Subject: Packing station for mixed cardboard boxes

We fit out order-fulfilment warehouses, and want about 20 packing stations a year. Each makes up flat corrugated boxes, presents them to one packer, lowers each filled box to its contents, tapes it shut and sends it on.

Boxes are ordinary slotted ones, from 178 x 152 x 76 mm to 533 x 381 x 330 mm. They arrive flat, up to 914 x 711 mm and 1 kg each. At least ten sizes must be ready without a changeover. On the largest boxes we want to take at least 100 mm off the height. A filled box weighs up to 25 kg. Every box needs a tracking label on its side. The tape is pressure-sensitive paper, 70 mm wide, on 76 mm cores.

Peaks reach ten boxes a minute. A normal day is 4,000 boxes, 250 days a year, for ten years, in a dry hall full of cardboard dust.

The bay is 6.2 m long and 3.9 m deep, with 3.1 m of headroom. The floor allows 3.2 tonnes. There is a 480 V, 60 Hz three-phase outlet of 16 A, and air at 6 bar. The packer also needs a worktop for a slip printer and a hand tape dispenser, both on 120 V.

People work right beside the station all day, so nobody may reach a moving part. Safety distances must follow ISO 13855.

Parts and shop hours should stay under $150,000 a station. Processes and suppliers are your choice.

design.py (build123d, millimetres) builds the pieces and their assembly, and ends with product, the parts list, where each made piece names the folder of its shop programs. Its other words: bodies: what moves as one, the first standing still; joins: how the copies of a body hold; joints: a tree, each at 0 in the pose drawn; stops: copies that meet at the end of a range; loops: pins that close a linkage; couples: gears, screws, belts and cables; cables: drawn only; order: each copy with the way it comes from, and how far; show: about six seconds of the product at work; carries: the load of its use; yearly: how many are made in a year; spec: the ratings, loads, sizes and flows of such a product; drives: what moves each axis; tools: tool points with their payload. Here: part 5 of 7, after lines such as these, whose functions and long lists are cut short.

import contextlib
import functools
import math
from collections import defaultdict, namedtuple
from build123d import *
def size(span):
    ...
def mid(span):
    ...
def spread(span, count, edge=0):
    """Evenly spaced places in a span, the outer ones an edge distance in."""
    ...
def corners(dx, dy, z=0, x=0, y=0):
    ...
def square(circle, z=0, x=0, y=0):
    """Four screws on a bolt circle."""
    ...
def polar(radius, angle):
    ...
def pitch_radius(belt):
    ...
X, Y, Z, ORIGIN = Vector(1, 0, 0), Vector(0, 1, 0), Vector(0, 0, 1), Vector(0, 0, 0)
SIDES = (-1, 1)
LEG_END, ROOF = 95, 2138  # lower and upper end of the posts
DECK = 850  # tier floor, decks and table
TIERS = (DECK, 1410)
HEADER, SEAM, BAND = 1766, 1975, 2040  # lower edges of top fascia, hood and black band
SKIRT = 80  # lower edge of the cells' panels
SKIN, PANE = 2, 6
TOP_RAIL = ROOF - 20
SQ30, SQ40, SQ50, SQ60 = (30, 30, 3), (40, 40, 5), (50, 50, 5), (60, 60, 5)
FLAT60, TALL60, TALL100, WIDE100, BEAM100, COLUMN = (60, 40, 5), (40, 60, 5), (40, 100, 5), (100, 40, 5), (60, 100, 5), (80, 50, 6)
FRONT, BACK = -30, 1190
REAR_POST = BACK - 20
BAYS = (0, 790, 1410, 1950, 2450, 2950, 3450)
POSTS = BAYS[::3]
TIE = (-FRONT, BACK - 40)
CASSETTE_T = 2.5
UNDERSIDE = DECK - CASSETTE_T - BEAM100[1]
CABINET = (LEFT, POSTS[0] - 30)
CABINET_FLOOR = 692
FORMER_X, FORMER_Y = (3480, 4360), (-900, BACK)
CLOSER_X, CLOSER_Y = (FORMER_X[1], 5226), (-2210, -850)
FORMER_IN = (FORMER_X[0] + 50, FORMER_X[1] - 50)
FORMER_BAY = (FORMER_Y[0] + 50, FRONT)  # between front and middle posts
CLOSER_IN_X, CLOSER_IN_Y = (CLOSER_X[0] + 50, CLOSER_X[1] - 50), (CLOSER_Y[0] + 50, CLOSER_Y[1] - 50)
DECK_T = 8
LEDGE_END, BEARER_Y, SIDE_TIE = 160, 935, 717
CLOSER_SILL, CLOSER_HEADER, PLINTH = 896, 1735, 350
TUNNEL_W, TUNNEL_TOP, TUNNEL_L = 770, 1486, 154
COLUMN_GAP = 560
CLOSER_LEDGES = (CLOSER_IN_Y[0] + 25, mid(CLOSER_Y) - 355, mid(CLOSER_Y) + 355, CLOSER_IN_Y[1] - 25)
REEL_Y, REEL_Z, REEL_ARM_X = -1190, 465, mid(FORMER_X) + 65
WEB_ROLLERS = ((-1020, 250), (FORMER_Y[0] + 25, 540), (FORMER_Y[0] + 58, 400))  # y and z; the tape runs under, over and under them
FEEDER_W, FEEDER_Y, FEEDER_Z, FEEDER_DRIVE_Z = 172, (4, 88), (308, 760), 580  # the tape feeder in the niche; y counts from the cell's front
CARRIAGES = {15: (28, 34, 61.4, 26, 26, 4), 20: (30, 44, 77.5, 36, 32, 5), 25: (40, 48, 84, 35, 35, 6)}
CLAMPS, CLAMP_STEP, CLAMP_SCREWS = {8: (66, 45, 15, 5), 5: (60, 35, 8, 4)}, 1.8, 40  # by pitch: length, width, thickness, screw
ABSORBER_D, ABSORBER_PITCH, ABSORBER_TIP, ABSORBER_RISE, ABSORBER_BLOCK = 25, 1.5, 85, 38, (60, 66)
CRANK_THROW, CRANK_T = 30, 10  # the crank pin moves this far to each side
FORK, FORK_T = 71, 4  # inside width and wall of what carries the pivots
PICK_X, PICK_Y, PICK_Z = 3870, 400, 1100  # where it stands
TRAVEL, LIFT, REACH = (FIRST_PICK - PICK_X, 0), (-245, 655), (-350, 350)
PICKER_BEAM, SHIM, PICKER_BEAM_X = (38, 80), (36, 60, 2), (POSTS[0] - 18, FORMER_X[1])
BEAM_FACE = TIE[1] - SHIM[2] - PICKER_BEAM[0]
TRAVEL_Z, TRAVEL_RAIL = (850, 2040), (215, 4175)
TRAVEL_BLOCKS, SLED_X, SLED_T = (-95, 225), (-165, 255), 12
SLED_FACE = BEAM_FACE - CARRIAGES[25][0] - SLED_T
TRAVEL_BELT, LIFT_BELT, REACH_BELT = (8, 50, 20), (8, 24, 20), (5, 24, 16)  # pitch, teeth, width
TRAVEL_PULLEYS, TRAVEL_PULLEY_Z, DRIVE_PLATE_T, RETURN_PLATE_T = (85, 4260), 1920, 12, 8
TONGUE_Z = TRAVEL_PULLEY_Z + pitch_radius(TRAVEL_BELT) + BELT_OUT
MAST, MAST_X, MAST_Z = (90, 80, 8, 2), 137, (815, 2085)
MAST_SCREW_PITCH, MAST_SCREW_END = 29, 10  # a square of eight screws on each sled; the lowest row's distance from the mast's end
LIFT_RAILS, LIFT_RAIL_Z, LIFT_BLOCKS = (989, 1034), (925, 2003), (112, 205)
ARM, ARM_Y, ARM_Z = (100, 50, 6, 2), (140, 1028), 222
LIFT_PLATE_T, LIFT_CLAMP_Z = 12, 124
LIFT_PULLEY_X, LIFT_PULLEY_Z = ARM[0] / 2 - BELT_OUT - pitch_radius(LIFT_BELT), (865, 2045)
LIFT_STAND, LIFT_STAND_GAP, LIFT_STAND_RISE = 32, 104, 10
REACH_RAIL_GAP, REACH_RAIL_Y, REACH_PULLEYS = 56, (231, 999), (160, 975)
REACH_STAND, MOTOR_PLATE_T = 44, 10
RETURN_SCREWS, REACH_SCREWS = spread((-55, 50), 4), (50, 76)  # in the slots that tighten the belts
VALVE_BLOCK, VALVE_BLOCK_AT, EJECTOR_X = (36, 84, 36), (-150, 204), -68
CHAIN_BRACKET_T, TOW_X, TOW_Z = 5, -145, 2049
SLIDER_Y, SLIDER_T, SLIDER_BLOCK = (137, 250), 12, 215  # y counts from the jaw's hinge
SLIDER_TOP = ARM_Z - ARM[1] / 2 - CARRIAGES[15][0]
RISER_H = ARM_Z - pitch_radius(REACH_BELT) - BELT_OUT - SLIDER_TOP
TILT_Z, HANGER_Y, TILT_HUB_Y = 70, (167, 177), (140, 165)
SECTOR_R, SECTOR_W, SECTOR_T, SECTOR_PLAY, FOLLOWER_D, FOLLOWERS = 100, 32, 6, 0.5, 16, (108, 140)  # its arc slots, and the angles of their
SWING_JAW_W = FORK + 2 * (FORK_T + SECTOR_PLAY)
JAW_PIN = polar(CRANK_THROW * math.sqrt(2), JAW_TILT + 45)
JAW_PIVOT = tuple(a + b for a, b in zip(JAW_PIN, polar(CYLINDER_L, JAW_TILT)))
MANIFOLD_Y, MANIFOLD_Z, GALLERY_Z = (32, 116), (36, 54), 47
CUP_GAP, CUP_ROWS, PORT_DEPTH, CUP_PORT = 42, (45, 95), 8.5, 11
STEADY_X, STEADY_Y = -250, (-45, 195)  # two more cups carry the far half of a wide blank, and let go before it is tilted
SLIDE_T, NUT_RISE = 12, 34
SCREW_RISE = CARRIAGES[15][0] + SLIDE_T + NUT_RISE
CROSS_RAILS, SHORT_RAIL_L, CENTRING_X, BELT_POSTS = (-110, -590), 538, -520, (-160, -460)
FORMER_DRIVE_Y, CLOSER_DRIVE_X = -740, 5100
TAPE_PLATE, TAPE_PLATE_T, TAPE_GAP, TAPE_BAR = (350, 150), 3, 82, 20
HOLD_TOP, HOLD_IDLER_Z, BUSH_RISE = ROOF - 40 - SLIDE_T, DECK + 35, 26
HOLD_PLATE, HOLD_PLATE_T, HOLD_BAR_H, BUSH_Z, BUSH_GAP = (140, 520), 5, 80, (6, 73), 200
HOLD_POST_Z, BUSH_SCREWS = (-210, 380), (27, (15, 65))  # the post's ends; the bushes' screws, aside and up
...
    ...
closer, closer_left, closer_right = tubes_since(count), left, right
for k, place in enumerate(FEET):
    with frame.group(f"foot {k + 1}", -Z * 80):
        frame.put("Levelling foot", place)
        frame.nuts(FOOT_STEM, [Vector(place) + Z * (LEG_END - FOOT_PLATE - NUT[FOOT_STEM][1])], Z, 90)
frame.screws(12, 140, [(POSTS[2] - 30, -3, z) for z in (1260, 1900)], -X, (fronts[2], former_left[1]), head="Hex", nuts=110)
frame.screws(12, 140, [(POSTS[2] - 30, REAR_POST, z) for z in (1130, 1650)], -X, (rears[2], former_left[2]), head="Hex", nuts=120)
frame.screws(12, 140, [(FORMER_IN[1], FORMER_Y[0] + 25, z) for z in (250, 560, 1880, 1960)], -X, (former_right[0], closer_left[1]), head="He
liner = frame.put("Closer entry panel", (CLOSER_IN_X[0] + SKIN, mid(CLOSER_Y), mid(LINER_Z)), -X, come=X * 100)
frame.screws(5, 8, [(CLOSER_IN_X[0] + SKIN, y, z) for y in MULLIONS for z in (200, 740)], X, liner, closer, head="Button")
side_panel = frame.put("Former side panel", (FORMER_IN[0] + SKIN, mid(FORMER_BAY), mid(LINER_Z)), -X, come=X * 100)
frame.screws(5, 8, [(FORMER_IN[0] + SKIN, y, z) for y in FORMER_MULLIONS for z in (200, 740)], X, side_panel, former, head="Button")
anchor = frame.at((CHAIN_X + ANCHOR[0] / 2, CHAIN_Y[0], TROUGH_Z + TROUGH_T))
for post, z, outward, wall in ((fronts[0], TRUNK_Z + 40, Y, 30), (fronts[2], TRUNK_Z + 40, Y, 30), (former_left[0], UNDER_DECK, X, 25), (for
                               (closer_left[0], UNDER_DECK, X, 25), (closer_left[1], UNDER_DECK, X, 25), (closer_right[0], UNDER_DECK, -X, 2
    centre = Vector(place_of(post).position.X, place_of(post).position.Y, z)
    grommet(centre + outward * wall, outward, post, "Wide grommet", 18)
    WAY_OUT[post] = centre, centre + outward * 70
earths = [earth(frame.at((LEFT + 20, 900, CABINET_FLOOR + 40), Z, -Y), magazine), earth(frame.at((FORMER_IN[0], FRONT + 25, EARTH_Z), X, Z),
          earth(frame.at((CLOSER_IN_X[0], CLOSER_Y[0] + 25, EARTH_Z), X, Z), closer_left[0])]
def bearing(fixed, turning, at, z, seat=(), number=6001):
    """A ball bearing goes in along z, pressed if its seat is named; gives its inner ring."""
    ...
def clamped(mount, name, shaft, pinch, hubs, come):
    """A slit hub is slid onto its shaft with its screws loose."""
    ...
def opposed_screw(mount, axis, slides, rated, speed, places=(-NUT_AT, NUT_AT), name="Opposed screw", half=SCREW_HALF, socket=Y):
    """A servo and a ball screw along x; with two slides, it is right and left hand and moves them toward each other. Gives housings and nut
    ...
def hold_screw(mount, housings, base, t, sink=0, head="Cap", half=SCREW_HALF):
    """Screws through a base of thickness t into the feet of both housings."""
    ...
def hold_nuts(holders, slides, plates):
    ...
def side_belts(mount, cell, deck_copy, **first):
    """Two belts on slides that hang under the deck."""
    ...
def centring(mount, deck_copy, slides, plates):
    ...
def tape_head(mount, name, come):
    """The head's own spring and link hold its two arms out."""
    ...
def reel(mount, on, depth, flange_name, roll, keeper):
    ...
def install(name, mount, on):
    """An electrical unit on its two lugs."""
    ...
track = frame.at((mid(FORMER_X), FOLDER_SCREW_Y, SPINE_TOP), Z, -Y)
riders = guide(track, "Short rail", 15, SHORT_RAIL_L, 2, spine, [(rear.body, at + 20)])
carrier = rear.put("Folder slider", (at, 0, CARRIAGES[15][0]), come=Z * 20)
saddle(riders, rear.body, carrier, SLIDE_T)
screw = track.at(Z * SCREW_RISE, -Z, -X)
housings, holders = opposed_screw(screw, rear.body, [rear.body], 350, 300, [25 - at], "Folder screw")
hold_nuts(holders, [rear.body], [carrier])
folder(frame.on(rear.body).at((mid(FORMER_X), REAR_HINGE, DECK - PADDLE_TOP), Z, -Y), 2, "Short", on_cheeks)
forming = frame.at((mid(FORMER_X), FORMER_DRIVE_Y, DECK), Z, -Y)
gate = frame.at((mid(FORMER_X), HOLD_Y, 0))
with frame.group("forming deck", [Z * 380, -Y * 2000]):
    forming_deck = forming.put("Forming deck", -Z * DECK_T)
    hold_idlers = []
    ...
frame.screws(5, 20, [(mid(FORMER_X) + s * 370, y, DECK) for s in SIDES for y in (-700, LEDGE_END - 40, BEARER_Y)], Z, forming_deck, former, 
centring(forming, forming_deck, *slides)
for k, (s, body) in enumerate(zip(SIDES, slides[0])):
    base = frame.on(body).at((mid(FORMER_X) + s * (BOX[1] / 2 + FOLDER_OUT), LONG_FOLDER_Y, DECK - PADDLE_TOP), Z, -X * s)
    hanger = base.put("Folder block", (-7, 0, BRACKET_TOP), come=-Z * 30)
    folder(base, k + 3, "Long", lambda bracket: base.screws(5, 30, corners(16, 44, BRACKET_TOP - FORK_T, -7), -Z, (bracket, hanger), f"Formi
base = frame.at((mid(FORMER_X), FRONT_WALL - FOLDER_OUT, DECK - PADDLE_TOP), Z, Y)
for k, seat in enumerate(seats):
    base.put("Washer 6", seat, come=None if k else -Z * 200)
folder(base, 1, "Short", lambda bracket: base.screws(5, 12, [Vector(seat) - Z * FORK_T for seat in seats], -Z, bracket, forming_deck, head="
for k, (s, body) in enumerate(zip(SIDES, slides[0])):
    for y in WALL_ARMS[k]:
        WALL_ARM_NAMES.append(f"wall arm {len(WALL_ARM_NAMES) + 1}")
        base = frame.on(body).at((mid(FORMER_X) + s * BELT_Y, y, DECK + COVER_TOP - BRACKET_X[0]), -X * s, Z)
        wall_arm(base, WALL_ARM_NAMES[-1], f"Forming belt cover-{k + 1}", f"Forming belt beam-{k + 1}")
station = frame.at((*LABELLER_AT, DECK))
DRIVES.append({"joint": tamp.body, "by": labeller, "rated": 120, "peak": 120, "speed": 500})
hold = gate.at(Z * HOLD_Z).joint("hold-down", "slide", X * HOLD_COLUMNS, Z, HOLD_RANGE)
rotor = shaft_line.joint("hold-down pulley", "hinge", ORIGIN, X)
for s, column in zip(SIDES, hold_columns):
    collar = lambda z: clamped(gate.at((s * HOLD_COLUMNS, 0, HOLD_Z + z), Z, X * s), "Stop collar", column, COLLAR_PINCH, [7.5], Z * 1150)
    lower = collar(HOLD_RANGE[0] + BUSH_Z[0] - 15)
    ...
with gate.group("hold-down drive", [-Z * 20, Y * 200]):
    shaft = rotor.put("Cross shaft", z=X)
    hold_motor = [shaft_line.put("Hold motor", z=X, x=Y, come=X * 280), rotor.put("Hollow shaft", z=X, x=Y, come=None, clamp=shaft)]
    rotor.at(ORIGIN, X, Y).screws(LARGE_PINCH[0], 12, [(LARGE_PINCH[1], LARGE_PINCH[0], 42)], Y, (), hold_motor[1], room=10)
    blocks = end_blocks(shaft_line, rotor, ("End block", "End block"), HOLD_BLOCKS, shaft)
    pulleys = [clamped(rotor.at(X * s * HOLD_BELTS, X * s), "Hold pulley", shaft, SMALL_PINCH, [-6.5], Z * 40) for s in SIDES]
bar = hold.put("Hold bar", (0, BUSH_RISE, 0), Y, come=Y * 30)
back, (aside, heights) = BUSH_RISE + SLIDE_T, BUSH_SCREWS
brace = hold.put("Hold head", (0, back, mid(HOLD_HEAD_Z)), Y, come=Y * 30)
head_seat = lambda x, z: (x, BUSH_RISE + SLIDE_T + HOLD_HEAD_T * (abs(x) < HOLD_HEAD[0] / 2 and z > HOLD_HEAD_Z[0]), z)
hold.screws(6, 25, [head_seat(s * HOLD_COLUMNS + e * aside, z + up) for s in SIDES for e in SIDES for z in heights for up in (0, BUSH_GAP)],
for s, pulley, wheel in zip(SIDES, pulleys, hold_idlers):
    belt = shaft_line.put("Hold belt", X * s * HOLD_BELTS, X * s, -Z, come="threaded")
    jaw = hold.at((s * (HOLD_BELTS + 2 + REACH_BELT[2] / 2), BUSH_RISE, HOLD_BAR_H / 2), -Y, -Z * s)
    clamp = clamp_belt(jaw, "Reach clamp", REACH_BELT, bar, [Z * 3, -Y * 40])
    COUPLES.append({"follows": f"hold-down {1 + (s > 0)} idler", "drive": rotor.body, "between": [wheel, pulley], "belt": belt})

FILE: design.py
COUPLES.append({"follows": rotor.body, "drive": hold.body, "ratio": math.degrees(1 / pitch_radius(REACH_BELT)), "between": [pulley, clamp], "belt": belt})
DRIVES.append({"joint": hold.body, "by": hold_motor, "rated": 480, "peak": 700, "speed": 500, "brake": True})

# The tape feeder fills the niche under the table
feeder = frame.put("Tape feeder", (REEL_ARM_X - SQ40[0] / 2, FORMER_Y[0], 0), come=-X * 20)
frame.screws(8, 60, [(REEL_ARM_X + SQ40[0] / 2, WEB_ROLLERS[1][0], z) for z in (WEB_ROLLERS[1][1], FEEDER_Z[1] - 60)], X, reel_hanger, feeder)


def chain_end_on(mount, name, into):
    """A bracket for the end of a cable chain."""
    mount.screws(5, 12, [(CHAIN_BRACKET_T, s * 9, 30) for s in SIDES], X, mount.put(name, come=X * 10), into, head="Button")


# Travel: two beams on the rear posts, each with a rail and a sled; the shims are peeled until both rails lie in one plane to 0.1
mast = frame.at((PICK_X, 0, 0)).joint("travel", "slide", (MAST_X, BEAM_FACE, TRAVEL_Z[1]), X, TRAVEL)
beams, blocks = [], []
for z in TRAVEL_Z:
    seats = (*BAYS[:-1], FORMER_X[0] + 30, FORMER_X[1] - 30)
    shims = [frame.put("Beam shim", (x, TIE[1], z), -Y, come=None if k else -Y * 10) for k, x in enumerate(seats)]
    beams.append(frame.put("Picker beam", (PICKER_BEAM_X[0], BEAM_FACE + PICKER_BEAM[0] / 2, z), X, come=-Y * 30))
    frame.screws(8, 25, [(x, TIE[1] + SQ40[2], z) for x in seats], Y, magazine + former, beams[-1], sink=SQ40[1] - SQ40[2])
    frame.holes(8, 20, [(seats[0], TIE[1] + SQ40[2], z)], Y, shims[0], ())
    rail_face = frame.at((mid(TRAVEL_RAIL), BEAM_FACE, z), -Y)
    blocks.append(guide(rail_face, "Travel rail", 25, size(TRAVEL_RAIL), 4, beams[-1], [("travel", PICK_X + x - mid(TRAVEL_RAIL)) for x in TRAVEL_BLOCKS], 25))
with mast.group("mast and sleds", -Y * 15):
    column = mast.put("Mast", (MAST_X, SLED_FACE - MAST[1] / 2, MAST_Z[0]))
    sleds = [mast.put(sled, (0, SLED_FACE + SLED_T, z), -Y, come=Y * 30) for z, sled in zip(TRAVEL_Z, ("Lower sled", "Upper sled"))]
    pattern = [(i * MAST_SCREW_PITCH, MAST_Z[0] - TRAVEL_Z[0] + MAST_SCREW_END + (j + 1) * MAST_SCREW_PITCH) for i in (-1, 0, 1) for j in (-1, 0, 1) if i or j]
    mast.screws(8, 25, [(MAST_X + dx, SLED_FACE - MAST[2], z + dz) for z in TRAVEL_Z for dx, dz in pattern], -Y, column, sleds, sink=MAST[1] - MAST[2])
for riders, sled in zip(blocks, sleds):
    saddle(riders, "travel", sled, SLED_T)
for s, at, edge in zip(SIDES, TRAVEL, SLED_X):
    foot = frame.at((PICK_X + at + edge + s * ABSORBER_TIP, BEAM_FACE, TRAVEL_Z[0]), -Y)
    with foot.group(f"shock absorber {s}", Z * 30):
        holder = foot.put("Absorber block")
        line = foot.at((0, ABSORBER_RISE, CARRIAGES[25][0] + SLED_T / 2), -X * s)
        line.put("Shock absorber", come=Z * 90)
    foot.screws(8, 60, [(e * 13, 10, ABSORBER_BLOCK[1] - 20) for e in SIDES], Z, holder, beams[0], sink=20)

drive = frame.at((TRAVEL_PULLEYS[0], BEAM_FACE - DRIVE_PLATE_T, TRAVEL_PULLEY_Z), Y)
with drive.group("travel drive", [-Z * 70, -Y * 60, -X * 150]):
    bracket = drive.put("Travel motor plate")
    travel_motor, pulley = belt_drive(drive, "travel", TRAVEL_BELT, 20, TRAVEL_SEAT, (bracket, DRIVE_PLATE_T), 75, 6)
for x in (-65, 65):
    drive.screws(8, 25, [(x, TRAVEL_Z[1] - TRAVEL_PULLEY_Z, 0)], -Z, bracket, beams[1])
end = drive.at((-size(TRAVEL_PULLEYS), 0, 0))
plate_face = end.at(Z * (DRIVE_PLATE_T - RETURN_PLATE_T))
with end.group("travel return", -Z * 70):
    bracket = plate_face.put("Travel idler plate")
    wheel = idler(end.at(Z * TRAVEL_SEAT[0]), "travel", TRAVEL_BELT, 8, 40, bracket)
in_slots(plate_face, 8, 25, [(x, TRAVEL_Z[1] - TRAVEL_PULLEY_Z, 0) for x in RETURN_SCREWS], (), beams[1])
under = mast.at((MAST_X, SLED_FACE, TONGUE_Z))
tongue = under.put("Belt tongue", come=-Z * 30)
under.screws(5, 20, [(x, SLED_T / 2, 0) for x in spread((-54, 54), 4)], -Z, tongue, sleds[1])
belt = drive.put("Travel belt", Z * TRAVEL_SEAT[0], x=-X, come="threaded")
for s in SIDES:  # a plate for each end of the belt
    jaw = under.at((s * (CLAMPS[8][0] + 1) / 2, BEAM_FACE + 4 + TRAVEL_BELT[2] / 2 - SLED_FACE, 0), -Z, -X)
    clamp = clamp_belt(jaw, "Travel clamp", TRAVEL_BELT, tongue, Z * 10)
belt_axis("travel", travel_motor, pulley, wheel, belt, clamp, math.degrees(1 / pitch_radius(TRAVEL_BELT)), rated=700, peak=1800, speed=2000, brake=True)

# Lift: two rails on the mast; its belt runs beside them
lift = mast.at((0, 0, PICK_Z)).joint("lift", "slide", (MAST_X, LIFT_RAILS[0], ARM_Z), Z, LIFT)
riders = []
for y in LIFT_RAILS[::-1]:
    rail_face = mast.at((MAST_X - MAST[0] / 2, y, mid(LIFT_RAIL_Z)), -X, Z)
    riders += guide(rail_face, "Lift rail", 20, size(LIFT_RAIL_Z), 2, column, [("lift", PICK_Z + z - mid(LIFT_RAIL_Z)) for z in LIFT_BLOCKS])
buffers(rail_face, size(LIFT_RAIL_Z), column, 7)
lift_plate = lift.put("Lift plate", (ARM[0] / 2, 0, 0), X, come=-X * 30)
saddle(riders, "lift", lift_plate, LIFT_PLATE_T, sink=5.5)
drive = mast.at((LIFT_PULLEY_X, SLED_FACE - LIFT_STAND - MOTOR_PLATE_T, LIFT_PULLEY_Z[1]), Y)
for s in SIDES:
    drive.put("Spacer", (s * LIFT_STAND_GAP / 2, LIFT_STAND_RISE, MOTOR_PLATE_T), come=-Z * 10)
with drive.group("lift drive", [-Z * 12, Y * 150]):
    bracket = drive.put("Lift motor plate")
    lift_motor, pulley = belt_drive(drive, "lift", LIFT_BELT, 20, LIFT_SEAT, (bracket, MOTOR_PLATE_T), 72, 5)
in_slots(drive, 8, 60, [(s * LIFT_STAND_GAP / 2, LIFT_STAND_RISE, 0) for s in SIDES], (), sleds[1])
chain_end_on(mast.at((TOW_X, SLED_FACE, TOW_Z), -Z, -Y), "Tow arm", sleds[1])
wheel = idler(mast.at((LIFT_PULLEY_X, SLED_FACE - 2, LIFT_PULLEY_Z[0]), -Y), "lift", LIFT_BELT, 8, 40, sleds[0], come=[Z * 8, Y * 200])
belt = drive.put("Lift belt", Z * LIFT_SEAT[0], x=-Y, come="threaded")
for s in SIDES:
    jaw = lift.at((ARM[0] / 2, SLED_FACE - 4 - LIFT_BELT[2] / 2, LIFT_CLAMP_Z + s * (CLAMPS[8][0] + 1) / 2), -X, Z)
    clamp = clamp_belt(jaw, "Travel clamp", LIFT_BELT, lift_plate, Z * 10)
belt_axis("lift", lift_motor, pulley, wheel, belt, clamp, -math.degrees(1 / pitch_radius(LIFT_BELT)), rated=700, peak=800, speed=960, brake=True)

# Reach: the arm points forward over the stacks
arm = lift.put("Reach arm", (0, ARM_Y[0], ARM_Z), Y, come=-X * 20)
lift.screws(6, 20, [(ARM[0] / 2 + 5.5, y, ARM_Z + dz) for y in (865, 945) for dz in (-12, 12)], X, lift_plate, arm, sink=6.5)
slider = lift.at((0, PICK_Y, 0)).joint("reach", "slide", (0, SLIDER_BLOCK, SLIDER_TOP), Y, REACH)
riders = []
for s in SIDES[::-1]:
    rail_face = lift.at((s * REACH_RAIL_GAP / 2, mid(REACH_RAIL_Y), ARM_Z - ARM[1] / 2), -Z, Y)
    riders += guide(rail_face, "Reach rail", 15, size(REACH_RAIL_Y), 2, arm, [("reach", PICK_Y + SLIDER_BLOCK - mid(REACH_RAIL_Y))])
buffers(rail_face, size(REACH_RAIL_Y), arm)
chain_end_on(lift.at((-ARM[0] / 2, ARM_Y[1], ARM_Z), -Y, -X), "Chain bracket", arm)
tilt_base = slider.at((0, HANGER_Y[1], TILT_Z), -Y)
with slider.group("slider", -Z * 30):
    carrier = slider.put("Reach slider", Z * (SLIDER_TOP - SLIDER_T))
    hanger = tilt_base.put("Tilt hanger", come=-Y * 20)
    slider.screws(5, 20, [(x, mid(HANGER_Y), SLIDER_TOP) for x in (-35, 0, 35)], Z, carrier, hanger)
saddle(riders, "reach", carrier, SLIDER_T)
drive = lift.at((-ARM[0] / 2 - REACH_STAND - MOTOR_PLATE_T, REACH_PULLEYS[1], ARM_Z), X, -Y)
spacer = drive.put("Reach stand", (mid(REACH_SCREWS), 0, MOTOR_PLATE_T), come=-Z * 10)
with drive.group("reach drive", -Z * 50):
    bracket = drive.put("Reach motor plate")
    reach_motor, pulley = belt_drive(drive, "reach", REACH_BELT, 14, REACH_SEAT, (bracket, MOTOR_PLATE_T), 52, 4)
in_slots(drive, 5, 65, [(x, 0, 0) for x in REACH_SCREWS], spacer, arm)
wheel = idler(lift.at((-ARM[0] / 2 - 10, REACH_PULLEYS[0], ARM_Z), -X), "reach", REACH_BELT, 6, 55, arm)
belt = drive.put("Reach belt", Z * REACH_SEAT[0], come="threaded")
jaw = slider.at((-ARM[0] / 2 - 12 - REACH_BELT[2] / 2, SLIDER_Y[0] + CLAMPS[5][0] / 2, SLIDER_TOP), Z, -Y)
riser = jaw.put("Clamp riser", come=-Y * 40)
jaw.screws(5, 16, [(s * 8, 0, 5.5 - SLIDER_T) for s in SIDES], -Z, carrier, riser, sink=5.5)
clamp = clamp_belt(jaw.at(Z * RISER_H), "Reach clamp", REACH_BELT, riser, [Z * 3, -Y * 8])
belt_axis("reach", reach_motor, pulley, wheel, belt, clamp, math.degrees(1 / pitch_radius(REACH_BELT)), rated=300, peak=450, speed=1000, brake=True)

# Tilt, and the two jaws that open the blank
head = tilt_base.joint("tilt", "hinge", ORIGIN, Z, (0, 90))
tilt_actuator = [tilt_base.put("Vane actuator", come=-Z * 45), head.put("Tilt shaft", come=None)]
tilt_base.screws(6, 20, square(80, 3.5), Z, hanger, tilt_actuator[0], sink=6.5)
tilt_hub = on_shaft(head, "Tilt hub", tilt_actuator[1], 17, TILT_SEAT)
DRIVES.append({"joint": "tilt", "by": tilt_actuator, "rated": 20, "peak": 20, "speed": 120})
head = slider.on("tilt")
cheeks = [head.put(name, (x, 0, 0), X, come=X * s * 20) for name, x, s in (("Plain cheek", -FORK / 2 - FORK_T, -1), ("Tapped cheek", FORK / 2, 1))]


def cups(mount):
    for k, (x, y) in enumerate((s * CUP_GAP / 2, y) for s in SIDES for y in CUP_ROWS):
        mount.put("Suction cup", (x, y, MANIFOLD_Z[0]), -Z, come=None if k else -Z * 10)
    for k, s in enumerate(SIDES):
        mount.put("Hose fitting", (s * CUP_GAP / 2, MANIFOLD_Y[1], GALLERY_Z), Y, come=None if k else Y * 8)


def swing_jaw(leaf):
    crank = leaf.put("Jaw crank", Y * CRANK_T / 2, -Y, X)
    turned_round = leaf.at(ORIGIN, Z, Y)
    turned_round.screws(5, 30, [(0, y, MANIFOLD_Z[0]) for y in (45, 85)], -Z, turned_round.put("Swing jaw", come=-Z * 20), crank)
    cups(turned_round)


with head.group("fixed jaw", -Z * 70):
    fixed_jaw = head.put("Fixed jaw")
    cups(head)
for s, cheek in zip(SIDES, cheeks):
    head.screws(5, 16, [(s * (FORK / 2 + FORK_T), mid(TILT_HUB_Y), TILT_Z + dz) for dz in (-14, 14)], X * s, cheek, tilt_hub)
    head.screws(4, 12, [(s * (FORK / 2 + FORK_T), y, 41) for y in (38, 66)], X * s, cheek, fixed_jaw)
cranked(head.at(ORIGIN, Z, Y), "jaw", (-90, 0), -X * 40, JAW_PIN, JAW_PIVOT, swing_jaw, pinned=False, rated=19, peak=22, speed=120)
for s, cheek in zip(SIDES, cheeks):
    sector = head.on("jaw").put("Jaw sector", X * (s * (SWING_JAW_W + SECTOR_T) - SECTOR_T) / 2, X, come=X * s * 12)
    head.on("jaw").screws(5, 16, [(s * (SWING_JAW_W / 2 + SECTOR_T), -y, 44) for y in (62, 84)], X * s, sector, "Swing jaw-1")
    seats = [Vector(s * (FORK / 2 + FORK_T), *polar(SECTOR_R, angle)) for angle in FOLLOWERS]
    for k, seat in enumerate(seats):
        head.put("Cam follower", seat, X * s, come=None if k else X * s * 30)
    head.holes(6, 16, seats, X * s, (), cheek)
    head.nuts(6, [seat - X * s * FORK_T for seat in seats], -X * s, 14)

# Under the slider hang the ejectors, the valves, and the sensor that looks down on the stack
for name, at, high, holes in (("Ejector", (EJECTOR_X, 210), 36, (12, 0)), ("Ejector", (EJECTOR_X, 236), 36, (12, 0)), ("Ejector", (STEADY_X + 36, 232), 36, (12, 0)),
                              ("Stack sensor", (EJECTOR_X - 8, 178), 20, (15, 0)), ("Valve block", VALVE_BLOCK_AT, VALVE_BLOCK[2], (0, 34))):
    unit = slider.at((*at, SLIDER_TOP - SLIDER_T), -Z)
    unit.screws(4, 30, [(s * holes[0], s * holes[1], 20) for s in SIDES], Z, unit.put(name, come=Z * 10), carrier, sink=high - 20)
for y in STEADY_Y:
    unit = slider.at((STEADY_X, y, SLIDER_TOP - SLIDER_T), -Z)
    unit.screws(8, 25, [-Z * SLIDER_T], -Z, carrier, unit.put("Cup stem", come=Z * 10))
    unit.put("Suction cup", Z * STEM_L, come=Z * 10)

# The hold-down's post and shoe
post = hold.put("Hold post", (0, BUSH_RISE - SQ60[1] / 2, HOLD_POST_Z[0]), come=-Y * 12)
hold.screws(8, 25, [head_seat(s * 14, z) for s in SIDES for z in heights], Y, (brace, bar), post, aside=X * 150 + Y * 260)
shoe = hold.put("Hold plate", (0, BUSH_RISE + HOLD_PLATE[1] / 2, HOLD_POST_Z[0]), come=-Z * 90)
hold.screws(6, 20, [(s * 15, BUSH_RISE + HOLD_PLATE_T, HOLD_POST_Z[0] + z) for s in SIDES for z in (32, 58)], Y, shoe, post)

# Squaring gate: the belts run the folded box against it before it is taped. It is built of the picker's mast and rail and the reach's drive
(x, y), top = MAST_AT, DECK + size(MAST_Z)
rail_face = frame.at((x + SLED_FACE - MAST[1] / 2 - LIFT_RAILS[1], y + MAST[0] / 2, top + MAST_Z[0] - mid(LIFT_RAIL_Z)), Y, Z)
squaring = frame.at(Z * SQUARING_Z).joint("squaring gate", "slide", (x, SQUARING_Y, 0), Z, SQUARING_RANGE)
column = frame.put("Mast", (x, y, top), -Z, -Y, come=Y * 30)
frame.screws(6, 20, [(at, y - MAST[0] / 2 + MAST[2], HOLD_IDLER_Z) for at, _ in MAST_FEET], Y, column, gate_posts[1:], sink=MAST[0] - MAST[2])
for s in SIDES:
    frame.put("Belt post", (x - MAST[1] / 2, y + s * MAST_SCREW_PITCH, top - MAST_SCREW_END), -X, come=Z * 50)
frame.screws(8, 60, [(x - MAST[1] / 2 + MAST[2], y + s * MAST_SCREW_PITCH, top - MAST_SCREW_END) for s in SIDES], X, column, former, sink=MAST[1] - MAST[2])
riders = guide(rail_face, "Lift rail", 20, size(LIFT_RAIL_Z), 2, column, [(squaring.body, SQUARING_Z + z - rail_face.base.position.Z) for z in SQUARING_BLOCKS])
blade = squaring.put("Gate plate", (mid(FORMER_X), SQUARING_Y, 0), -Y, come=Y * 30)
saddle(riders, squaring.body, blade, SLIDE_T)
drive = frame.at((x - MAST[1] / 2, SQUARING_BELT_Y, HOLD_TOP - SCREW_RISE), -X, -Y)
with drive.group("squaring drive", -X * 50):
    bracket = drive.put("Reach motor plate")
    squaring_motor, pulley = belt_drive(drive, "reach", REACH_BELT, 14, REACH_SEAT, (bracket, MOTOR_PLATE_T), 52, 4, squaring.body)
drive.screws(6, 20, [(80, s * 18, MOTOR_PLATE_T) for s in SIDES], Z, bracket, column)
wheel = idler(frame.at((SQUARING_BELT_X, SQUARING_BELT_Y, HOLD_IDLER_Z), -X), "reach", REACH_BELT, 6, 55, gate_posts[0], squaring.body)
belt = drive.put("Hold belt", Z * REACH_SEAT[0], x=-Y, come="threaded")
jaw = squaring.at((SQUARING_BELT_X - 2 - REACH_BELT[2] / 2, SQUARING_Y, 30), Y, Z)
clamp = clamp_belt(jaw, "Reach clamp", REACH_BELT, blade, [Z * 3, -Y * 40])
belt_axis(squaring.body, squaring_motor, pulley, wheel, belt, clamp, math.degrees(1 / pitch_radius(REACH_BELT)), rated=300, peak=450, speed=1000, brake=True)


def top_folder(base, name, kind, on):
    """A vane actuator with its back on a plate; the origin lies on its face, x points up and y toward the box."""
    leaf, face = base.joint(name, "hinge", ORIGIN, Z, (0, 90)), FLAP_HINGE[1]
    with base.group(name, Z * 20):
        actuator = [base.put("Vane actuator"), leaf.put("Flap shaft", come=None)]
        arm = on_shaft(leaf, "Flap arm", actuator[1], 17, FLAP_SEAT)
        paddle = leaf.put(f"{kind} paddle", (0, face - FLAP_PADDLE_T, 0), Y, X, come=Y * 20)
        leaf.screws(5, 16, [(x, face, mid(FLAP_SEAT)) for x in spread(FLAP_PADDLE, 2, 14)], Y, paddle, arm, head="Flat")
    base.screws(6, 20, square(80, -ACTUATOR_L - FLAP_PLATE_T), -Z, on, actuator[0], head="Flat")
    DRIVES.append({"joint": name, "by": actuator, "rated": 20, "peak": 20, "speed": 240})

def knife_unit(head, name, slider, carrier, e, s):
    """The post for the corner toward (e, s) with its knife and anvil. They slide in over the flaps' tips while the creasers hold these upright;
    the knife cuts as the head sinks, the slide then draws the anvil back against the walls, and the head lifts it out again before the folders work."""
    corner, hand = head.on(slider.body).at((e * WALLS[0], s * WALLS[1], 0), Z, X * e), e * s
    at, level = lambda x, y, z: Vector(x, hand * y, z), ANVIL_Z[hand < 0]
    diagonal = corner.at(ORIGIN, Z, at(1, 1, 0).normalized())
    knife = diagonal.joint(name, "slide", (KNIFE_CYLINDER[0], 0, mid(KNIFE_CYLINDER_Z)), -X, (0, KNIFE_STROKE))
    with corner.group(name, [Z * 5, at(0, -70, 0)]):
        support = corner.put("Knife block", at(CORNER_X[0], mid(CORNER_Y), KNIFE_BLOCK_Z))
        post = corner.put("Corner post", at(mid(CORNER_X), mid(CORNER_Y), CORNER_Z[0]), come=X * 20)
        corner.screws(8, 40, [at(CORNER_X[1] - 8, y, KNIFE_BLOCK_Z + z) for y, z, _ in corners(26, 24, 0, mid(CORNER_Y), KNIFE_BLOCK[1] / 2)], X, post, support, sink=8)
        foot = corner.put("Corner foot", Z * (CORNER_Z[0] - SLIDE_T * (hand > 0)), Z * hand, come=-Z * 20)
        corner.screws(6, 25, [at(mid(CORNER_X), y, CORNER_Z[0] - SLIDE_T) for y in spread(CORNER_Y, 2, 12)], -Z, foot, post)
        with diagonal.group(f"{name} slide", -Z * 40):
            cylinder = [diagonal.put("Knife cylinder"), knife.put("Knife rods", come=None)]
            holder = knife.put("Knife holder", come=-X * 20)
            knife.screws(4, 30, [(HOLDER_L[0], 7, z) for z in (24, 44)], -X, holder, cylinder[1])
            blade = knife.put("Corner knife", Y * BLADE_T / 2, -Y, X, come=-Y * 20)
            knife.screws(4, 12, [(x, -BLADE_T / 2, KNIFE_SCREW_Z[0]) for x in KNIFE_SCREWS], -Y, blade, holder)
            with knife.group(f"{name} anvil", -X * 70):
                stem = knife.put("Anvil stem", (0, BLADE_T / 2, level - ANVIL_Z[1]), -Y, X)
                corner.on(name).put("Corner anvil", Z * (level + ANVIL_T * (hand < 0)), Z * hand, come=-Z * 20, weld=stem)
            knife.screws(4, 12, [(x, -BLADE_T / 2, KNIFE_SCREW_Z[1]) for x in KNIFE_SCREWS], -Y, (), holder)
        diagonal.screws(5, 20, [(x, 0, CORNER_Z[0]) for x in spread(KNIFE_CYLINDER, 2, 13)], Z, foot, cylinder[0])
    corner.screws(6, 55, [at(x, y, CORNER_Z[1]) for x, y, _ in corners(28, 30, 0, LENGTH_NUT_AT - WALLS[0], mid(CORNER_Y))], Z, support, carrier)
    DRIVES.append({"joint": name, "by": cylinder, "rated": 180, "peak": 240, "speed": 200})
    if hand > 0:  # two opposite posts carry the short folders and creasers
        side = CORNER_Y[0] - FLAP_PLATE_T
        base = corner.at((FLAP_HINGE[0], side - ACTUATOR_L, FLAP_HINGE[1]), -Y, Z)
        with base.group(f"short folder {e}", Z * 200):
            cheek = base.put("Flap plate", -Z * (ACTUATOR_L + FLAP_PLATE_T))
            corner.put("Short creaser", come=-Z * 20, weld=cheek)
            top_folder(base, f"top folder {1 + (e > 0)}", "End", cheek)
        corner.screws(8, 25, [(mid(CORNER_X), side, FLAP_HINGE[1] + z) for z in (62, 96)], -Y, cheek, post)


def knife_setting(head, tube_under, pads):
    """Two beams set the width and carry the long folders; two sliders on each set the length. Gives the sliders with their plates."""
    beams = [head.joint(name, "slide", (EXIT_TUBE_X, s * KNIFE_BEAM_Y, WIDTH_RAIL_Z), -Y * s, (0, WALL_STROKES[1])) for s, name in zip(SIDES, ("knife width", "knife width twin"))]
    bodies = [beam.body for beam in beams]
    riders = [guide(head.at((x, 0, WIDTH_RAIL_Z), Z, Y), "Width rail", 15, 2 * WIDTH_HALF - 4, 2, pad, [(body, e * KNIFE_BEAM_Y) for e, body in zip(SIDES, bodies)])
              for x, pad in zip((ENTRY_TUBE_X, EXIT_TUBE_X), pads)]
    plates, corners_set = [], []
    for k, (s, beam) in enumerate(zip(SIDES, beams)):
        plates.append(beam.put("Knife beam", (0, s * KNIFE_BEAM_Y, KNIFE_BEAM_Z + SLIDE_T * (s < 0)), Z * s, come=Z * 30))
        saddle([pair[k] for pair in riders], beam.body, plates[-1], SLIDE_T)
    screw = head.at((ENTRY_TUBE_X, 0, WIDTH_RAIL_Z + SCREW_RISE), -Z, Y)
    housings, holders = opposed_screw(screw, "knife width", bodies, 350, 300, [s * (KNIFE_BEAM_Y - WIDTH_NUT_IN) for s in SIDES], "Width screw", WIDTH_HALF, socket=-Z)
    hold_screw(screw, housings, (tube_under, pads[0]), PAD_T + HEAD_TUBE[2], HEAD_TUBE[1] - HEAD_TUBE[2], half=WIDTH_HALF)
    hold_nuts(holders, bodies, plates)
    for k, (s, beam, base) in enumerate(zip(SIDES, beams, plates)):
        top, axis = beam.at((0, s * KNIFE_BEAM_Y, KNIFE_BEAM_Z + SLIDE_T)), f"knife length {k + 1}"
        sliders = [top.joint(name, "slide", X * e * LENGTH_NUT_AT, -X * e, (0, WALL_STROKES[0])) for e, name in zip(SIDES, (axis, f"{axis} twin"))]
        carriages = guide(top, "Short rail", 15, SHORT_RAIL_L, 2, base, [(slider.body, e * LENGTH_NUT_AT) for e, slider in zip(SIDES, sliders)])
        carriers = []
        for e, slider, carriage in zip(SIDES, sliders, carriages):
            carriers.append(slider.put("Knife slider", (e * LENGTH_NUT_AT, 0, CARRIAGES[15][0]), x=X * s, come=Z * 20))
            saddle([carriage], slider.body, carriers[-1], SLIDE_T, sink=4.5)
            corners_set.append((slider, carriers[-1], e, s))
        screw = top.at(Z * SCREW_RISE, -Z, X)
        housings, holders = opposed_screw(screw, axis, [slider.body for slider in sliders], 350, 300, [e * LENGTH_NUT_AT for e in SIDES], socket=-Z)
        hold_screw(screw, housings, base, SLIDE_T)
        hold_nuts(holders, [slider.body for slider in sliders], carriers)
        wall = beam.at(Y * s * WALLS[1], Z, X * s)
        hinge, x = wall.at((LONG_FACE_X, FLAP_HINGE[0], FLAP_HINGE[1]), X, Z), LONG_FACE_X - ACTUATOR_L - FLAP_PLATE_T / 2
        with wall.group(f"long folder {s}", -Z * 150):
            hanger = hinge.put("Flap hanger", -Z * (ACTUATOR_L + FLAP_PLATE_T))
            foot = wall.put("Hanger foot", (x, KNIFE_BEAM_OUT, KNIFE_BEAM_Z - FLAP_PLATE_T), come=Z * 20, weld=hanger)
            wall.put("Long creaser", Z * LONG_CREASER[1], come=-Z * 20, weld=hanger)
            top_folder(hinge, f"top folder {k + 3}", "Top", hanger)
        wall.screws(6, 20, corners(40, 40, KNIFE_BEAM_Z - FLAP_PLATE_T, x, KNIFE_BEAM_OUT), -Z, foot, base)
    return corners_set


def tape_lift(head, wall):
    """A guided cylinder carries the tape head and its reel; it comes down ahead of the folded box, which then runs out under it.
    The shifter sets it over the seam, once the front long folder has swung up from under the top flap."""
    lifted = head.at(Z * TAPE_LIFT).joint("tape lift", "slide", (LIFTER_X, LIFTER_Y, LIFTER_Z), -Z, (0, TAPE_LIFT))
    seat, top = (LIFTER_X, LIFTER_Y, LIFTER_Z), RODLESS[25][1] + 10
    cylinder = [head.put("Lifter body", Vector(seat) + Z * TAPE_LIFT / 2, -X, Z, come=-X * 20), lifted.put("Lifter carriage", seat, -X, Z, come=None)]
    head.screws(6, 20, [(LIFTER_X + HEAD_END_TUBE[2], LIFTER_Y + s * 11, HEAD_FRAME_Z + z) for s in SIDES for z in (-32, 32)], X, wall, cylinder[0], sink=HEAD_END_TUBE[0] - HEAD_END_TUBE[2])
    level, parked = mid(CARRIER_FOOT), TAPE_SHIFT / 2
    bracket = lifted.put("Shifter bracket", (0, SHIFTER_WEB_Y, level), -Y, come=-X * 20)
    lifted.screws(5, 12, [(LIFTER_X - top - SHIFTER_BRACKET_T, LIFTER_Y + y, level + z) for y in (-8, 14) for z in (-18, 10)], -X, bracket, cylinder[1], head="Button")
    base = lifted.at((SHIFTER_X, 0, level), -X, Y)
    shifted = lifted.joint("tape shift", "slide", (SHIFTER_X, parked, level), -Y, (0, TAPE_SHIFT))
    shifter = [base.put("Shifter body", come=Z * 20), base.on(shifted.body).put("Shifter carriage", X * parked, come=None)]
    base.screws(5, 16, corners(24, 22, -SHIFTER_BRACKET_T, SHIFTER_WEB_Y - 50), -Z, bracket, shifter[0])
    face = shifted.at((0, TAPE_GAP / 2 + TAPE_PLATE_T + CARRIER_T, 0), -Y, X)
    with shifted.group("tape carrier", [-X * 130, Z * 400]):
        carrier = face.put("Tape carrier")
        unit = tape_head(shifted.at(X * UPPER_HEAD_X, -Z, X), "upper tape", Y * 100)
        face.screws(6, 20, [(UPPER_HEAD_X + x, -z, 0) for x, z in tape_spacers()[2:]], -Z, carrier, unit)
        reel(face.at((*TOP_REEL, CARRIER_T)), carrier, CARRIER_T, None, "Upper tape", "Reel disc")
    base.on(shifted.body).screws(5, 12, corners(12, 30, top + CARRIER_T, parked + 16), Z, carrier, shifter[1], head="Button")
    DRIVES.append({"joint": shifted.body, "by": shifter, "rated": 100, "peak": 100, "speed": 250})
    DRIVES.append({"joint": lifted.body, "by": cylinder, "rated": 295, "peak": 295, "speed": 600})


# Closing cell: deck and side belts
closing = frame.at((CLOSER_DRIVE_X, mid(CLOSER_Y), DECK))
with frame.group("closing deck", [Z * 380, X * 900]):
    closing_deck = closing.put("Closing deck", -Z * DECK_T)
    slides = side_belts(closing, "Closing", closing_deck)
    install("Junction box", frame.at((mid(CLOSER_X), CLOSER_IN_Y[0] + 180, DECK - DECK_T), -Z, Y), closing_deck)
frame.screws(5, 20, [(x, y, DECK) for x in spread(CLOSER_IN_X, 3, 40) for y in CLOSER_LEDGES], Z, closing_deck, closer, head="Button")
centring(closing, closing_deck, *slides)

# The head: a welded frame with knives, tape head and folders, built on a bench and hung on two rails
cell = frame.at((mid(CLOSER_X), mid(CLOSER_Y), 0))
head = cell.at(Z * HEAD_Z).joint("closing head", "slide", (0, BACK_PLATE_Y, HEAD_FRAME_Z), Z, (-HEAD_STROKE, 0))
riders = []
for s, pad in zip(SIDES, column_pads):
    rail_face = cell.at((s * COLUMN_GAP / 2, size(CLOSER_IN_Y) / 2 - PAD_T, mid(HEAD_RAIL_Z)), -Y, Z)
    riders += guide(rail_face, "Head rail", 25, size(HEAD_RAIL_Z), 2, pad, [(head.body, HEAD_Z + z - mid(HEAD_RAIL_Z)) for z in HEAD_BLOCKS], 20)
    buffers(rail_face, size(HEAD_RAIL_Z), pad)
with head.group("closing head", [-Y * 30, -Z * 60, X * 900]):
    back = head.put("Head back plate", (0, BACK_PLATE_Y + BACK_PLATE_T, mid(BACK_PLATE_Z)), -Y)
    back_pads = [head.put("Carriage pad", (s * COLUMN_GAP / 2, BACK_PLATE_Y + BACK_PLATE_T, mid(BACK_PLATE_Z)), Y, Z, weld=back) for s in SIDES]
    end_tubes = [head.put(name, (x, BACK_PLATE_Y, HEAD_FRAME_Z), -Y, weld=back) for name, x in (("Head entry tube", ENTRY_TUBE_X), ("Head end tube", EXIT_TUBE_X))]
    side_tube = head.put("Head side tube", (ENTRY_TUBE_X + HEAD_TUBE[0] / 2, SIDE_TUBE_Y, HEAD_FRAME_Z), X, come=Z * 120, weld=end_tubes)
    pads = [head.put(name, (x, y, WIDTH_RAIL_Z - PAD_T), x=Y, weld=end_tube) for name, x, y, end_tube in zip(("Width pad", "Narrow pad"), (ENTRY_TUBE_X, EXIT_TUBE_X), (mid(WIDTH_PAD_Y), 0), end_tubes)]
    nut_plate = head.put("Nut plate", (0, HEAD_SCREW_Y, NUT_PLATE_Z - NUT_PLATE_T), come=-Y * 30, weld=back)
    for s in SIDES:  # they read the fill as the box comes in
        sensor = head.at((ENTRY_TUBE_X, s * 35, HEAD_FRAME_Z - HEAD_TUBE[1] / 2), -Z, Y)
        sensor.screws(4, 30, [(e * 16, 0, 20) for e in SIDES], Z, sensor.put("Fill sensor", come=Z * 10), end_tubes[0])
    install("Valve island", head.at((ISLAND_X, BACK_PLATE_Y, mid(BACK_PLATE_Z)), -Y), back)
    chain_end_on(head.at((HEAD_CHAIN_X[0], BACK_PLATE_Y, BACK_PLATE_Z[1]), -Z, -Y), "Head bracket", back)
    for k, corner in enumerate(knife_setting(head, end_tubes[0], pads)):
        knife_unit(head, f"knife {k + 1}", *corner)
    tape_lift(head, end_tubes[1])
    front = head.at(Y * (SIDE_TUBE_Y - HEAD_TUBE[0] / 2), -Y)
    front.screws(5, 8, [(x, HEAD_FRAME_Z + 25, SKIN) for x in spread((SHROUD_WINDOWS[0][0], SHROUD_X[1]), 3, 35)], Z, front.put("Head shroud", come=Z * 20), side_tube, head="Button")
saddle(riders, head.body, (back, *back_pads), BACK_PLATE_T + PAD_T, sink=BACK_PLATE_T)
chain_end_on(cell.at((HEAD_CHAIN_X[1], size(CLOSER_IN_Y) / 2, TRUNK_Z - 60), -Z, -Y), "Chain bracket", columns[1])

# Its ball screw stands on the deck, with the motor under it
spindle = cell.at((0, HEAD_SCREW_Y, HEAD_SCREW_Z[0]))
rotor = spindle.joint("closing head screw", "hinge", ORIGIN, Z)
screw = rotor.put("Head screw", come=Z * 1400)
nut = head.put("Head nut", (0, HEAD_SCREW_Y, NUT_PLATE_Z), -Z, come=None)
head.screws(6, 25, square(51, NUT_PLATE_Z + 12, 0, HEAD_SCREW_Y), Z, nut, nut_plate)
with spindle.group("head screw foot", -Z * 60):
    housing = spindle.put("Lift housing", z=-Z)
    for z in (-12, 0):
        JOINS.append([bearing(spindle, rotor, Z * z, -Z, housing, 7004), screw, "press"])
spindle.screws(6, 20, square(76, DECK_T, 0, 0), Z, closing_deck, housing)
rotor.put("Bearing nut", -Z * 24, -Z, come=-Z * 80)
coupling = clamped(rotor.at(-Z * 31, -Z), "Head coupling", screw, HEAD_PINCH, HEAD_COUPLING_HUBS, Z * 70)
seat = spindle.at(-Z * LIFT_HOUSING_L, Z, -X)
head_motor = [seat.put("Head motor", come=-Z * 40), seat.on(rotor.body).put("Head shaft", come=None, clamp=coupling)]
seat.screws(8, 25, square(HEAD_BOLT_CIRCLE, -HEAD_MOTOR_EAR), -Z, head_motor[0], housing)
upper_end = spindle.at(Z * size(HEAD_SCREW_Z))
with upper_end.group("head screw top", Z * 60):
    top = upper_end.put("Top bearing plate")
    bearing(upper_end, upper_end.on(rotor.body), ORIGIN, Z, top)
upper_end.screws(8, 25, [(s * 30, size(CLOSER_IN_Y) / 2 - HEAD_SCREW_Y + SQ50[2], TOP_PLATE_T / 2) for s in SIDES], Y, portal[1], top, sink=SQ50[0] - SQ50[2])
COUPLES.append({"follows": rotor.body, "drive": head.body, "ratio": -360 / HEAD_LEAD, "between": [screw, nut], "unit": True})
DRIVES.append({"joint": head.body, "by": head_motor, "rated": 1800, "peak": 4000, "speed": 500, "brake": True})


# Cassettes, with a guide at each front corner, which is set by hand to the blank's width
for k, floor in enumerate(TIERS):
    for bay in zip(BAYS, BAYS[1:]):
        tray = frame.put(f"Cassette {size(bay)}", (mid(bay), mid(CASSETTE_Y), floor - CASSETTE_T), come=Z * 30)
        frame.screws(5, 8, [(x, y, floor) for x in spread(bay, 2, 10) for y in (220, 860)], Z, tray, tier_arms, head="Button", room=30)
    for x in BAYS:
        for s in SIDES:
            if BAYS[0] < x + s < BAYS[-1]:
                z, setting = floor + 1 + GUIDE_H / 2, GUIDE_SETTINGS[0] if x + s < BAYS[1] else GUIDE_AT
                side = x + s * (TALL60 if x == POSTS[1] else FLAT60)[0] / 2
                seat, travel = (side - s * LEVER_IN, TIE[0] + CASSETTE_T, z + s * mid(GUIDE_TONGUE_Z)), [end - setting for end in GUIDE_SETTINGS]
                slide = frame.joint(f"blank guide {len(PLACES['Blank guide']) + 1}", "slide", seat, X * s, travel)
                angle = slide.put("Blank guide", (side + s * setting, TIE[0], z), X * s, Y, come=X * s * 100)
                lever = frame.put("Clamp lever", seat, Y, -Z, come=[Y * 140, X * s * 200])
                frame.holes(5, 10, [seat], Y, (), guide_posts[x][k])
                JOINTS[-1]["holds_by"] = [lever, angle]
                STOPS += [{"joint": slide.body, "at": end, "between": [angle, lever]} for end in travel]

# The holder for packing slips
with frame.group("slip holder", -Y * 80):
    holder = frame.put("Slip holder", (mid(HOLDER_X), HOLDER_Y, mid((TIERS[1] - CASSETTE_T, HOLDER_TOP))), -Y)
    frame.put("Holder rod", (mid(HOLDER_X), HOLDER_Y + HOLDER_ROD / 2, HOLDER_TOP - 40), come=Y * 30, weld=holder)
frame.screws(5, 8, [(x, HOLDER_Y + 20, TIERS[1]) for x in spread(HOLDER_X, 2, 30)], Z, holder, magazine, head="Button")


# A light curtain across the doorway of the forming cell
gates = []
for x, out, post in ((FORMER_IN[0], X, former_left[0]), (FORMER_IN[1], -X, former_right[0])):
    strip = frame.at((x, FORMER_Y[0] + 30, GATE_Z), out)
    gates.append((strip.put("Gate curtain", come=Z * 10), -out, post))
    strip.screws(5, 30, [(0, s * 240, 24) for s in SIDES], Z, gates[-1][0], post, sink=6)


def cabinet_fan(mount, sheet):
    """One blows in through the floor, and one draws the air out through the roof."""
    mount.screws(4, 30, corners(105, 96, 20)[::3], Z, (mount.put("Cabinet fan", come=Z * 60), sheet), sink=5, nuts=20 + SKIN, room=60)


# Cabinet
mounting = frame.put("Mounting plate", (POSTS[0] - 20, mid(MOUNTING_Y), mid(MOUNTING_Z)), -X, come=[-X * 15, Z * 2100])
frame.screws(5, 12, [(POSTS[0] - 20 - MOUNTING_T, y, z) for y in (100, 580, 1060) for z in (UNDERSIDE + 20, TOP_RAIL)], -X, mounting, magazine, head="Button")
plate_earth = earth(frame.at((POSTS[0] - 20 - MOUNTING_T, 820, 850), -X, -Y), mounting)

for y in TRUNK_Y:
    frame.put("Trunk grommet", (POSTS[0] - 20 - MOUNTING_T, y, TRUNK_Z), -X, come=-X * 10, press=mounting)
for z, row in ((1740, ["Servo drive"] * 6 + ["Inverter"] * 2), (1380, ["Motion controller", "Safety controller", "Power supply"]),
               (1110, ["Contactor", "Contactor", "Breaker row"]), (935, ["Transformer", "Terminal row"])):
    for name, y in zip(row, spread(MOUNTING_Y, len(row) + 2)[1:]):
        install(name, frame.at((POSTS[0] - 20 - MOUNTING_T, y, z), -X), mounting)
apron = frame.put("Cabinet apron", (CABINET[1] + SKIN - 0.5, mid(MOUNTING_Y), mid((CABINET_FLOOR - SKIN, UNDERSIDE))), -X, come=-Z * 80)
frame.screws(5, 8, [(POSTS[0], y, UNDERSIDE - SKIN) for y in spread(MOUNTING_Y, 4, 60)], -Z, apron, magazine, head="Button")
lid = frame.at((mid(CABINET), mid((FRONT, BACK)), ROOF), Z, Y)
with lid.group("cabinet roof", [Z * 300, -Y * 500]):
    sheet = lid.put("Cabinet roof")
    cabinet_fan(lid.at((VENT_OFF, 0, SKIN)), sheet)
lid.screws(5, 8, [(s * (BACK - FRONT - 40) / 2, 50, SKIN) for s in SIDES] + [(x, mid(CABINET) - POSTS[0], SKIN) for x in (-400, 0, 400)], Z, sheet, magazine, head="Button", room=150, aside=-Y * 300)


def clad(name, face, out, us, vs, screws, tubes, t=SKIN, over=(), centred=True, come=None):
    """A sheet on a face of the frame that looks out; us and vs are its spans along x or y and up, screws are (u, v)."""
    where = lambda u, v, lift=0: (Vector(u, v, face) if out.Z else Vector(face, u, v) if out.X else Vector(u, face, v)) + out * lift
    sheet = frame.put(name, where(mid(us), mid(vs)) if centred else where(us, vs), out, come=come or out * 150)
    if screws:
        frame.screws(5, 12 if t == PANE or over else 8, [where(u, v, t) for u, v in screws], out, (sheet, *over), tubes, head="Button")
    return sheet


def grid(us, vs):
    return [(u, v) for u in us for v in vs]


def door(name, hinge, out, across, width, heights, post, lock_post, swing, rise=LOCK_RISE, handle=False):
    """A pane that lies flush between two posts; hinge is the foot of its hinge line, across points to the lock.
    Without a handle, its stile lies outside and is the grip."""
    wall = frame.at(Vector(hinge) + out * HINGE_PIN, across.cross(out), across)
    up = wall.way(Z).Z
    leaf = wall.joint(name.lower(), "hinge", ORIGIN, Z, (0, swing), holds_by="hand")
    lock_z, face = up * (mid(heights) + rise), -HINGE_PIN - PANE
    lock = wall.put("Door lock", (width, face - ARMATURE_T - 18, lock_z), -X, Y, come=-X * 40)
    wall.screws(5, 50, [(width - 30, face - ARMATURE_T - 18, lock_z + dz) for dz in (-40, 40)], -X, lock, lock_post, head="Button")
    hinges, fixed = [up * z for z in spread(heights, 2, 80)], []
    with wall.group(name.lower(), Y * 100):
        pane = leaf.put(name, (width / 2, face, up * mid(heights)), Y, -X * up)
        for z in hinges:
            fixed.append(wall.put("Hinge frame leaf", Z * z, come=Y * 50))
            moving = leaf.put("Hinge door leaf", Z * z, come=None)
            leaf.screws(5, 20, [(22, HINGE_T - HINGE_PIN, z + dz) for dz in (-16, 16)], Y, (moving, pane), head="Button", nuts=HINGE_T + PANE)
        armature = leaf.put("Lock armature", (width - 18, face, lock_z), -Y, come=-Y * 20)
        leaf.screws(5, 12, [(width - 18, -HINGE_PIN, lock_z + dz) for dz in (-35, 35)], Y, pane, armature, head="Button")
        edge = leaf.at((width - STILE_IN, face if handle else -HINGE_PIN, up * mid(heights)), -Y if handle else Y, X)
        stile = edge.put("Door stile", come=Z * 20)
        edge.screws(5, 20, [(0, s * (DOOR_STILE[1] / 2 - 20), -PANE) for s in SIDES] + [(0, 0, -PANE)], -Z, pane, stile, head="Button")
        if handle:
            grip = edge.put("Door handle", -Z * PANE, -Z, come=-Z * 50)
            edge.screws(5, 30, [(0, s * HANDLE_GAP / 2, DOOR_STILE[2]) for s in SIDES], Z, (stile, pane), grip)
    wall.screws(5, 12, [(-19, HINGE_T - HINGE_PIN, z + dz) for z in hinges for dz in (-16, 16)], Y, fixed, post, head="Button")
    STOPS.append({"joint": name.lower(), "at": 0, "between": [armature, lock]})


def hatch(cell, x, panel):
    """A service hatch on a panel that looks toward -x: two screws at one end, a quarter-turn lock at the other."""
    ys, zs = HATCHES[cell]
    face = frame.at((x, mid(ys), mid(zs)), -X)
    seat = face.at((LATCH_IN - size(ys) / 2, LATCH_Z - mid(zs), SKIN))
    with face.group(f"{cell} hatch", [X * 15, Z * 300]):
        sheet = face.put("Closer hatch")
        lock = seat.put("Hatch lock", come=Z * 20)
        seat.screws(4, 12, [(0, s * 25, 4) for s in SIDES], Z, (lock, sheet), nuts=4 + SKIN)
        back = seat.at(-Z * 14, -Z, -X)
        back.screws(5, 12, [Z * 3], Z, back.put("Lock tongue", come=Z * 20), lock, head="Button")
    face.screws(4, 12, [(size(ys) / 2 - 7, s * (size(zs) / 2 - 50), SKIN) for s in SIDES], Z, (sheet, panel), nuts=2 * SKIN)


# Closing cell
xs, ys, y0 = spread(CLOSER_X, 2, 25), spread(CLOSER_Y, 2, 25), CLOSER_Y[0]
rear_x, front_row, side_row = (CLOSER_X[0] + 12, CLOSER_X[1]), spread(CLOSER_X, 2, 122), spread(CLOSER_IN_Y, 2, 70)
glazed = (DECK, CLOSER_HEADER)
hatch("Closer", CLOSER_IN_X[0], liner)
clad("Closer front panel", y0, -Y, CLOSER_X, (PLINTH, CLOSER_SILL), grid(xs, (PLINTH + 30, CLOSER_SILL - 80)), closer)
clad("Plinth", y0, -Y, CLOSER_X, (SKIRT, PLINTH - 1), grid(xs, (170, PLINTH - 30)), closer)
exit_panel = clad("Closer exit panel", CLOSER_X[1], X, CLOSER_Y, (SKIRT, SILL_SEAM), grid(side_row, (LEG_END + 25, SILL_SEAM - SEAM_SCREW)), closer)
clad("Closer rear panel", CLOSER_Y[1], Y, rear_x, (SKIRT, DECK), grid(xs, (190, 790)), closer)
clad("Closer rear pane", CLOSER_Y[1], Y, rear_x, glazed, grid(xs, (950, 1640)), closer, PANE)
rear_header = clad("Closer rear header", CLOSER_Y[1], Y, rear_x, (CLOSER_HEADER, ROOF), grid(xs, (1780, 2080)), closer)
outside = frame.at((CLOSER_X[1] + PANE, mid(CLOSER_Y), DECK + 2), X, Z)
shutter = outside.joint("exit shutter", "slide", ORIGIN, X, (0, SHUTTER_STROKE))
with frame.group("exit pane", X * 150):  # its shutter opens only while the head and the knives stand still
    exit_pane = clad("Exit pane", CLOSER_X[1], X, CLOSER_Y, (SILL_SEAM, CLOSER_HEADER), [], closer)
    guide_strip = outside.put("Shutter guide", (SHUTTER_GUIDE_L / 2, SHUTTER[0] / 2, 0), come=Z * 20)
    outside.screws(5, 20, [(x, SHUTTER[0] / 2 + 12, -PANE) for x in spread((0, SHUTTER_GUIDE_L), 3, 60)], -Z, exit_pane, guide_strip, head="Button")
    w, _, long, caps = RODLESS[16]
    line, start = -SHUTTER[0] / 2 - w / 2 - 8, 20 + (long + caps) / 2
    with outside.group("exit shutter", [-Y * 15, Z * 30]):
        lifter = [outside.put("Shutter cylinder", (start + SHUTTER_STROKE / 2, line, 0)), shutter.put("Shutter carriage", (start, line, 0), come=None)]
        leaf = shutter.put("Exit shutter", (SHUTTER[1] / 2, 0, SHUTTER_OFF), x=Y, come=Y * 30)
        shutter.screws(5, 12, [(start + s * 24, 12 - SHUTTER[0] / 2, SHUTTER_OFF) for s in SIDES], -Z, leaf, lifter[1], head="Button")
    outside.screws(5, 20, [(start + SHUTTER_STROKE / 2 + s * (SHUTTER_STROKE + long + caps / 2) / 2, line, -PANE) for s in SIDES], -Z, exit_pane, lifter[0], head="Button")
DRIVES.append({"joint": shutter.body, "by": lifter, "rated": 120, "peak": 120, "speed": 1000})
beside = [mid(CLOSER_Y) + s * (SHUTTER[0] / 2 + 60) for s in SIDES]
frame.screws(5, 12, [(CLOSER_X[1] + PANE, y, z) for y, z in grid(ys, (950, 1680)) + grid(beside, [SILL_SEAM + SEAM_SCREW])], X, exit_pane, closer, head="Button")
clad("Closer exit header", CLOSER_X[1], X, CLOSER_Y, (CLOSER_HEADER, ROOF), grid(ys, (1780, 2070)), closer)
entry_pane = clad("Entry pane", CLOSER_X[0], -X, CLOSER_Y, glazed, grid(spread(CLOSER_Y, 2, 120), [TUNNEL_TOP - 20]), closer, PANE)
entry_header = clad("Closer entry header", CLOSER_X[0], -X, (y0, FORMER_Y[0] - 2), (CLOSER_HEADER, ROOF), grid(ys[:1], (1780, 1980)), closer)
entry_band = clad("Closer side band", CLOSER_X[0] - SKIN, -X, (y0 - 2 * SKIN, FORMER_Y[0] - 2 * SKIN), (BAND, ROOF + 2), grid(side_row, [TOP_RAIL]), closer, over=[entry_header])
sheet = clad("Closer front header", y0, -Y, CLOSER_X, (CLOSER_HEADER, ROOF), grid(front_row, [CLOSER_HEADER + 20]), closer)
clad("Cell band", y0 - SKIN, -Y, CLOSER_X, (BAND, ROOF + 2), grid(front_row, [TOP_RAIL]), closer, over=[sheet])
clad("Closer roof", ROOF, Z, CLOSER_X, CLOSER_Y, grid(spread(CLOSER_X, 2, 20), spread(CLOSER_IN_Y, 2, 150)), closer)
door("Closer door", (CLOSER_IN_X[0], y0, 0), -Y, X, size(CLOSER_IN_X), CLOSER_DOOR_Z, closer_left[0], closer_right[0], 166, handle=True)

# Forming cell
xs, ys, y0 = spread(FORMER_X, 2, 25), (FORMER_Y[0], FRONT - 2), FORMER_Y[0]
band_x = (FORMER_X[0] - SKIN, FORMER_X[0] - SKIN + FRONT - y0)
front_row, side_row = spread(band_x, 2, 124), spread(FORMER_BAY, 2, 70)
hatch("Former", FORMER_IN[0], side_panel)
clad("Former right panel", FORMER_X[1], X, (FORMER_BAY[0] + 10, FRONT + 20), (SKIRT, SILL_SEAM), grid(side_row, (LEG_END + 25, SILL_SEAM - SEAM_SCREW)), former)
front_panel = clad("Former front panel", y0, -Y, FORMER_X, (SKIRT, DECK), grid(front_row, [LEG_END + 30]) + grid((xs[0], xs[1] - 5), [760]), former, come=[-Y * 60, -Z * 77, -Y * 400])
sheet = clad("Former side header", FORMER_X[0], -X, ys, (HEADER, ROOF), grid(side_row, [HEADER + 20]), former)
clad("Cell band", FORMER_X[0] - SKIN, -X, (y0 - 2 * SKIN, FRONT - 2 * SKIN), (BAND, ROOF + 2), grid(spread((y0 - 2 * SKIN, FRONT - 2 * SKIN), 2, 124), [TOP_RAIL]), former, over=[sheet])
sheet = clad("Former front header", y0, -Y, FORMER_X, (HEADER, ROOF), grid(front_row, [HEADER + 30]), former, come=Z * 400)
clad("Cell band", y0 - SKIN, -Y, band_x, (BAND, ROOF + 2), grid(front_row, [TOP_RAIL]), former, over=[sheet], come=Z * 120)
right_header = clad("Former right header", FORMER_X[1], X, (CLOSER_Y[1] + 10, BACK), (HEADER_SEAM, ROOF), grid(side_row, (HEADER_SEAM + 8, TOP_RAIL)) + grid([REAR_POST], (1820, 2060)), former)
edges = grid((FORMER_BAY[0] + 24, FRONT + 25, REAR_POST), spread((950, 1680), 3)) + grid(spread(FORMER_BAY, 2, 280), (SILL_SEAM + SEAM_SCREW, HEADER_SEAM - 10))
clad("Former right pane", FORMER_X[1], X, 0, 0, edges + grid((300, 900), [SIDE_TIE]), former, PANE, centred=False)
clad("Former rear pane", BACK, Y, FORMER_X, (SKIRT, ROOF), grid(spread(FORMER_X, 2, 30), (180, 620, 950, 1560, 1840, 2110)), former, PANE)
for x, out in zip(FORMER_X, (-X, X)):
    clad("Low side guard", x, out, LOW_GUARD_Y, (SKIRT, SIDE_TIE - 27), grid(spread(LOW_GUARD_Y, 2, 16), (180, 620)), former, PANE)
clad("Former roof", ROOF, Z, FORMER_X, FORMER_Y, grid(spread(FORMER_X, 2, 20), (-700, 200, 1000)), former)
door("Former side door", (FORMER_X[0], FORMER_BAY[1] - 50, 0), -X, -Y, size(FORMER_BAY) - 50, FORMER_DOOR_Z, stile, former_left[0], 90, LOCK_RISE + 12)
door("Former front door", (FORMER_IN[1], y0, 0), -Y, -X, size(FORMER_IN), FORMER_DOOR_Z, former_right[0], former_left[0], 60)

# Magazine front
fascias = []
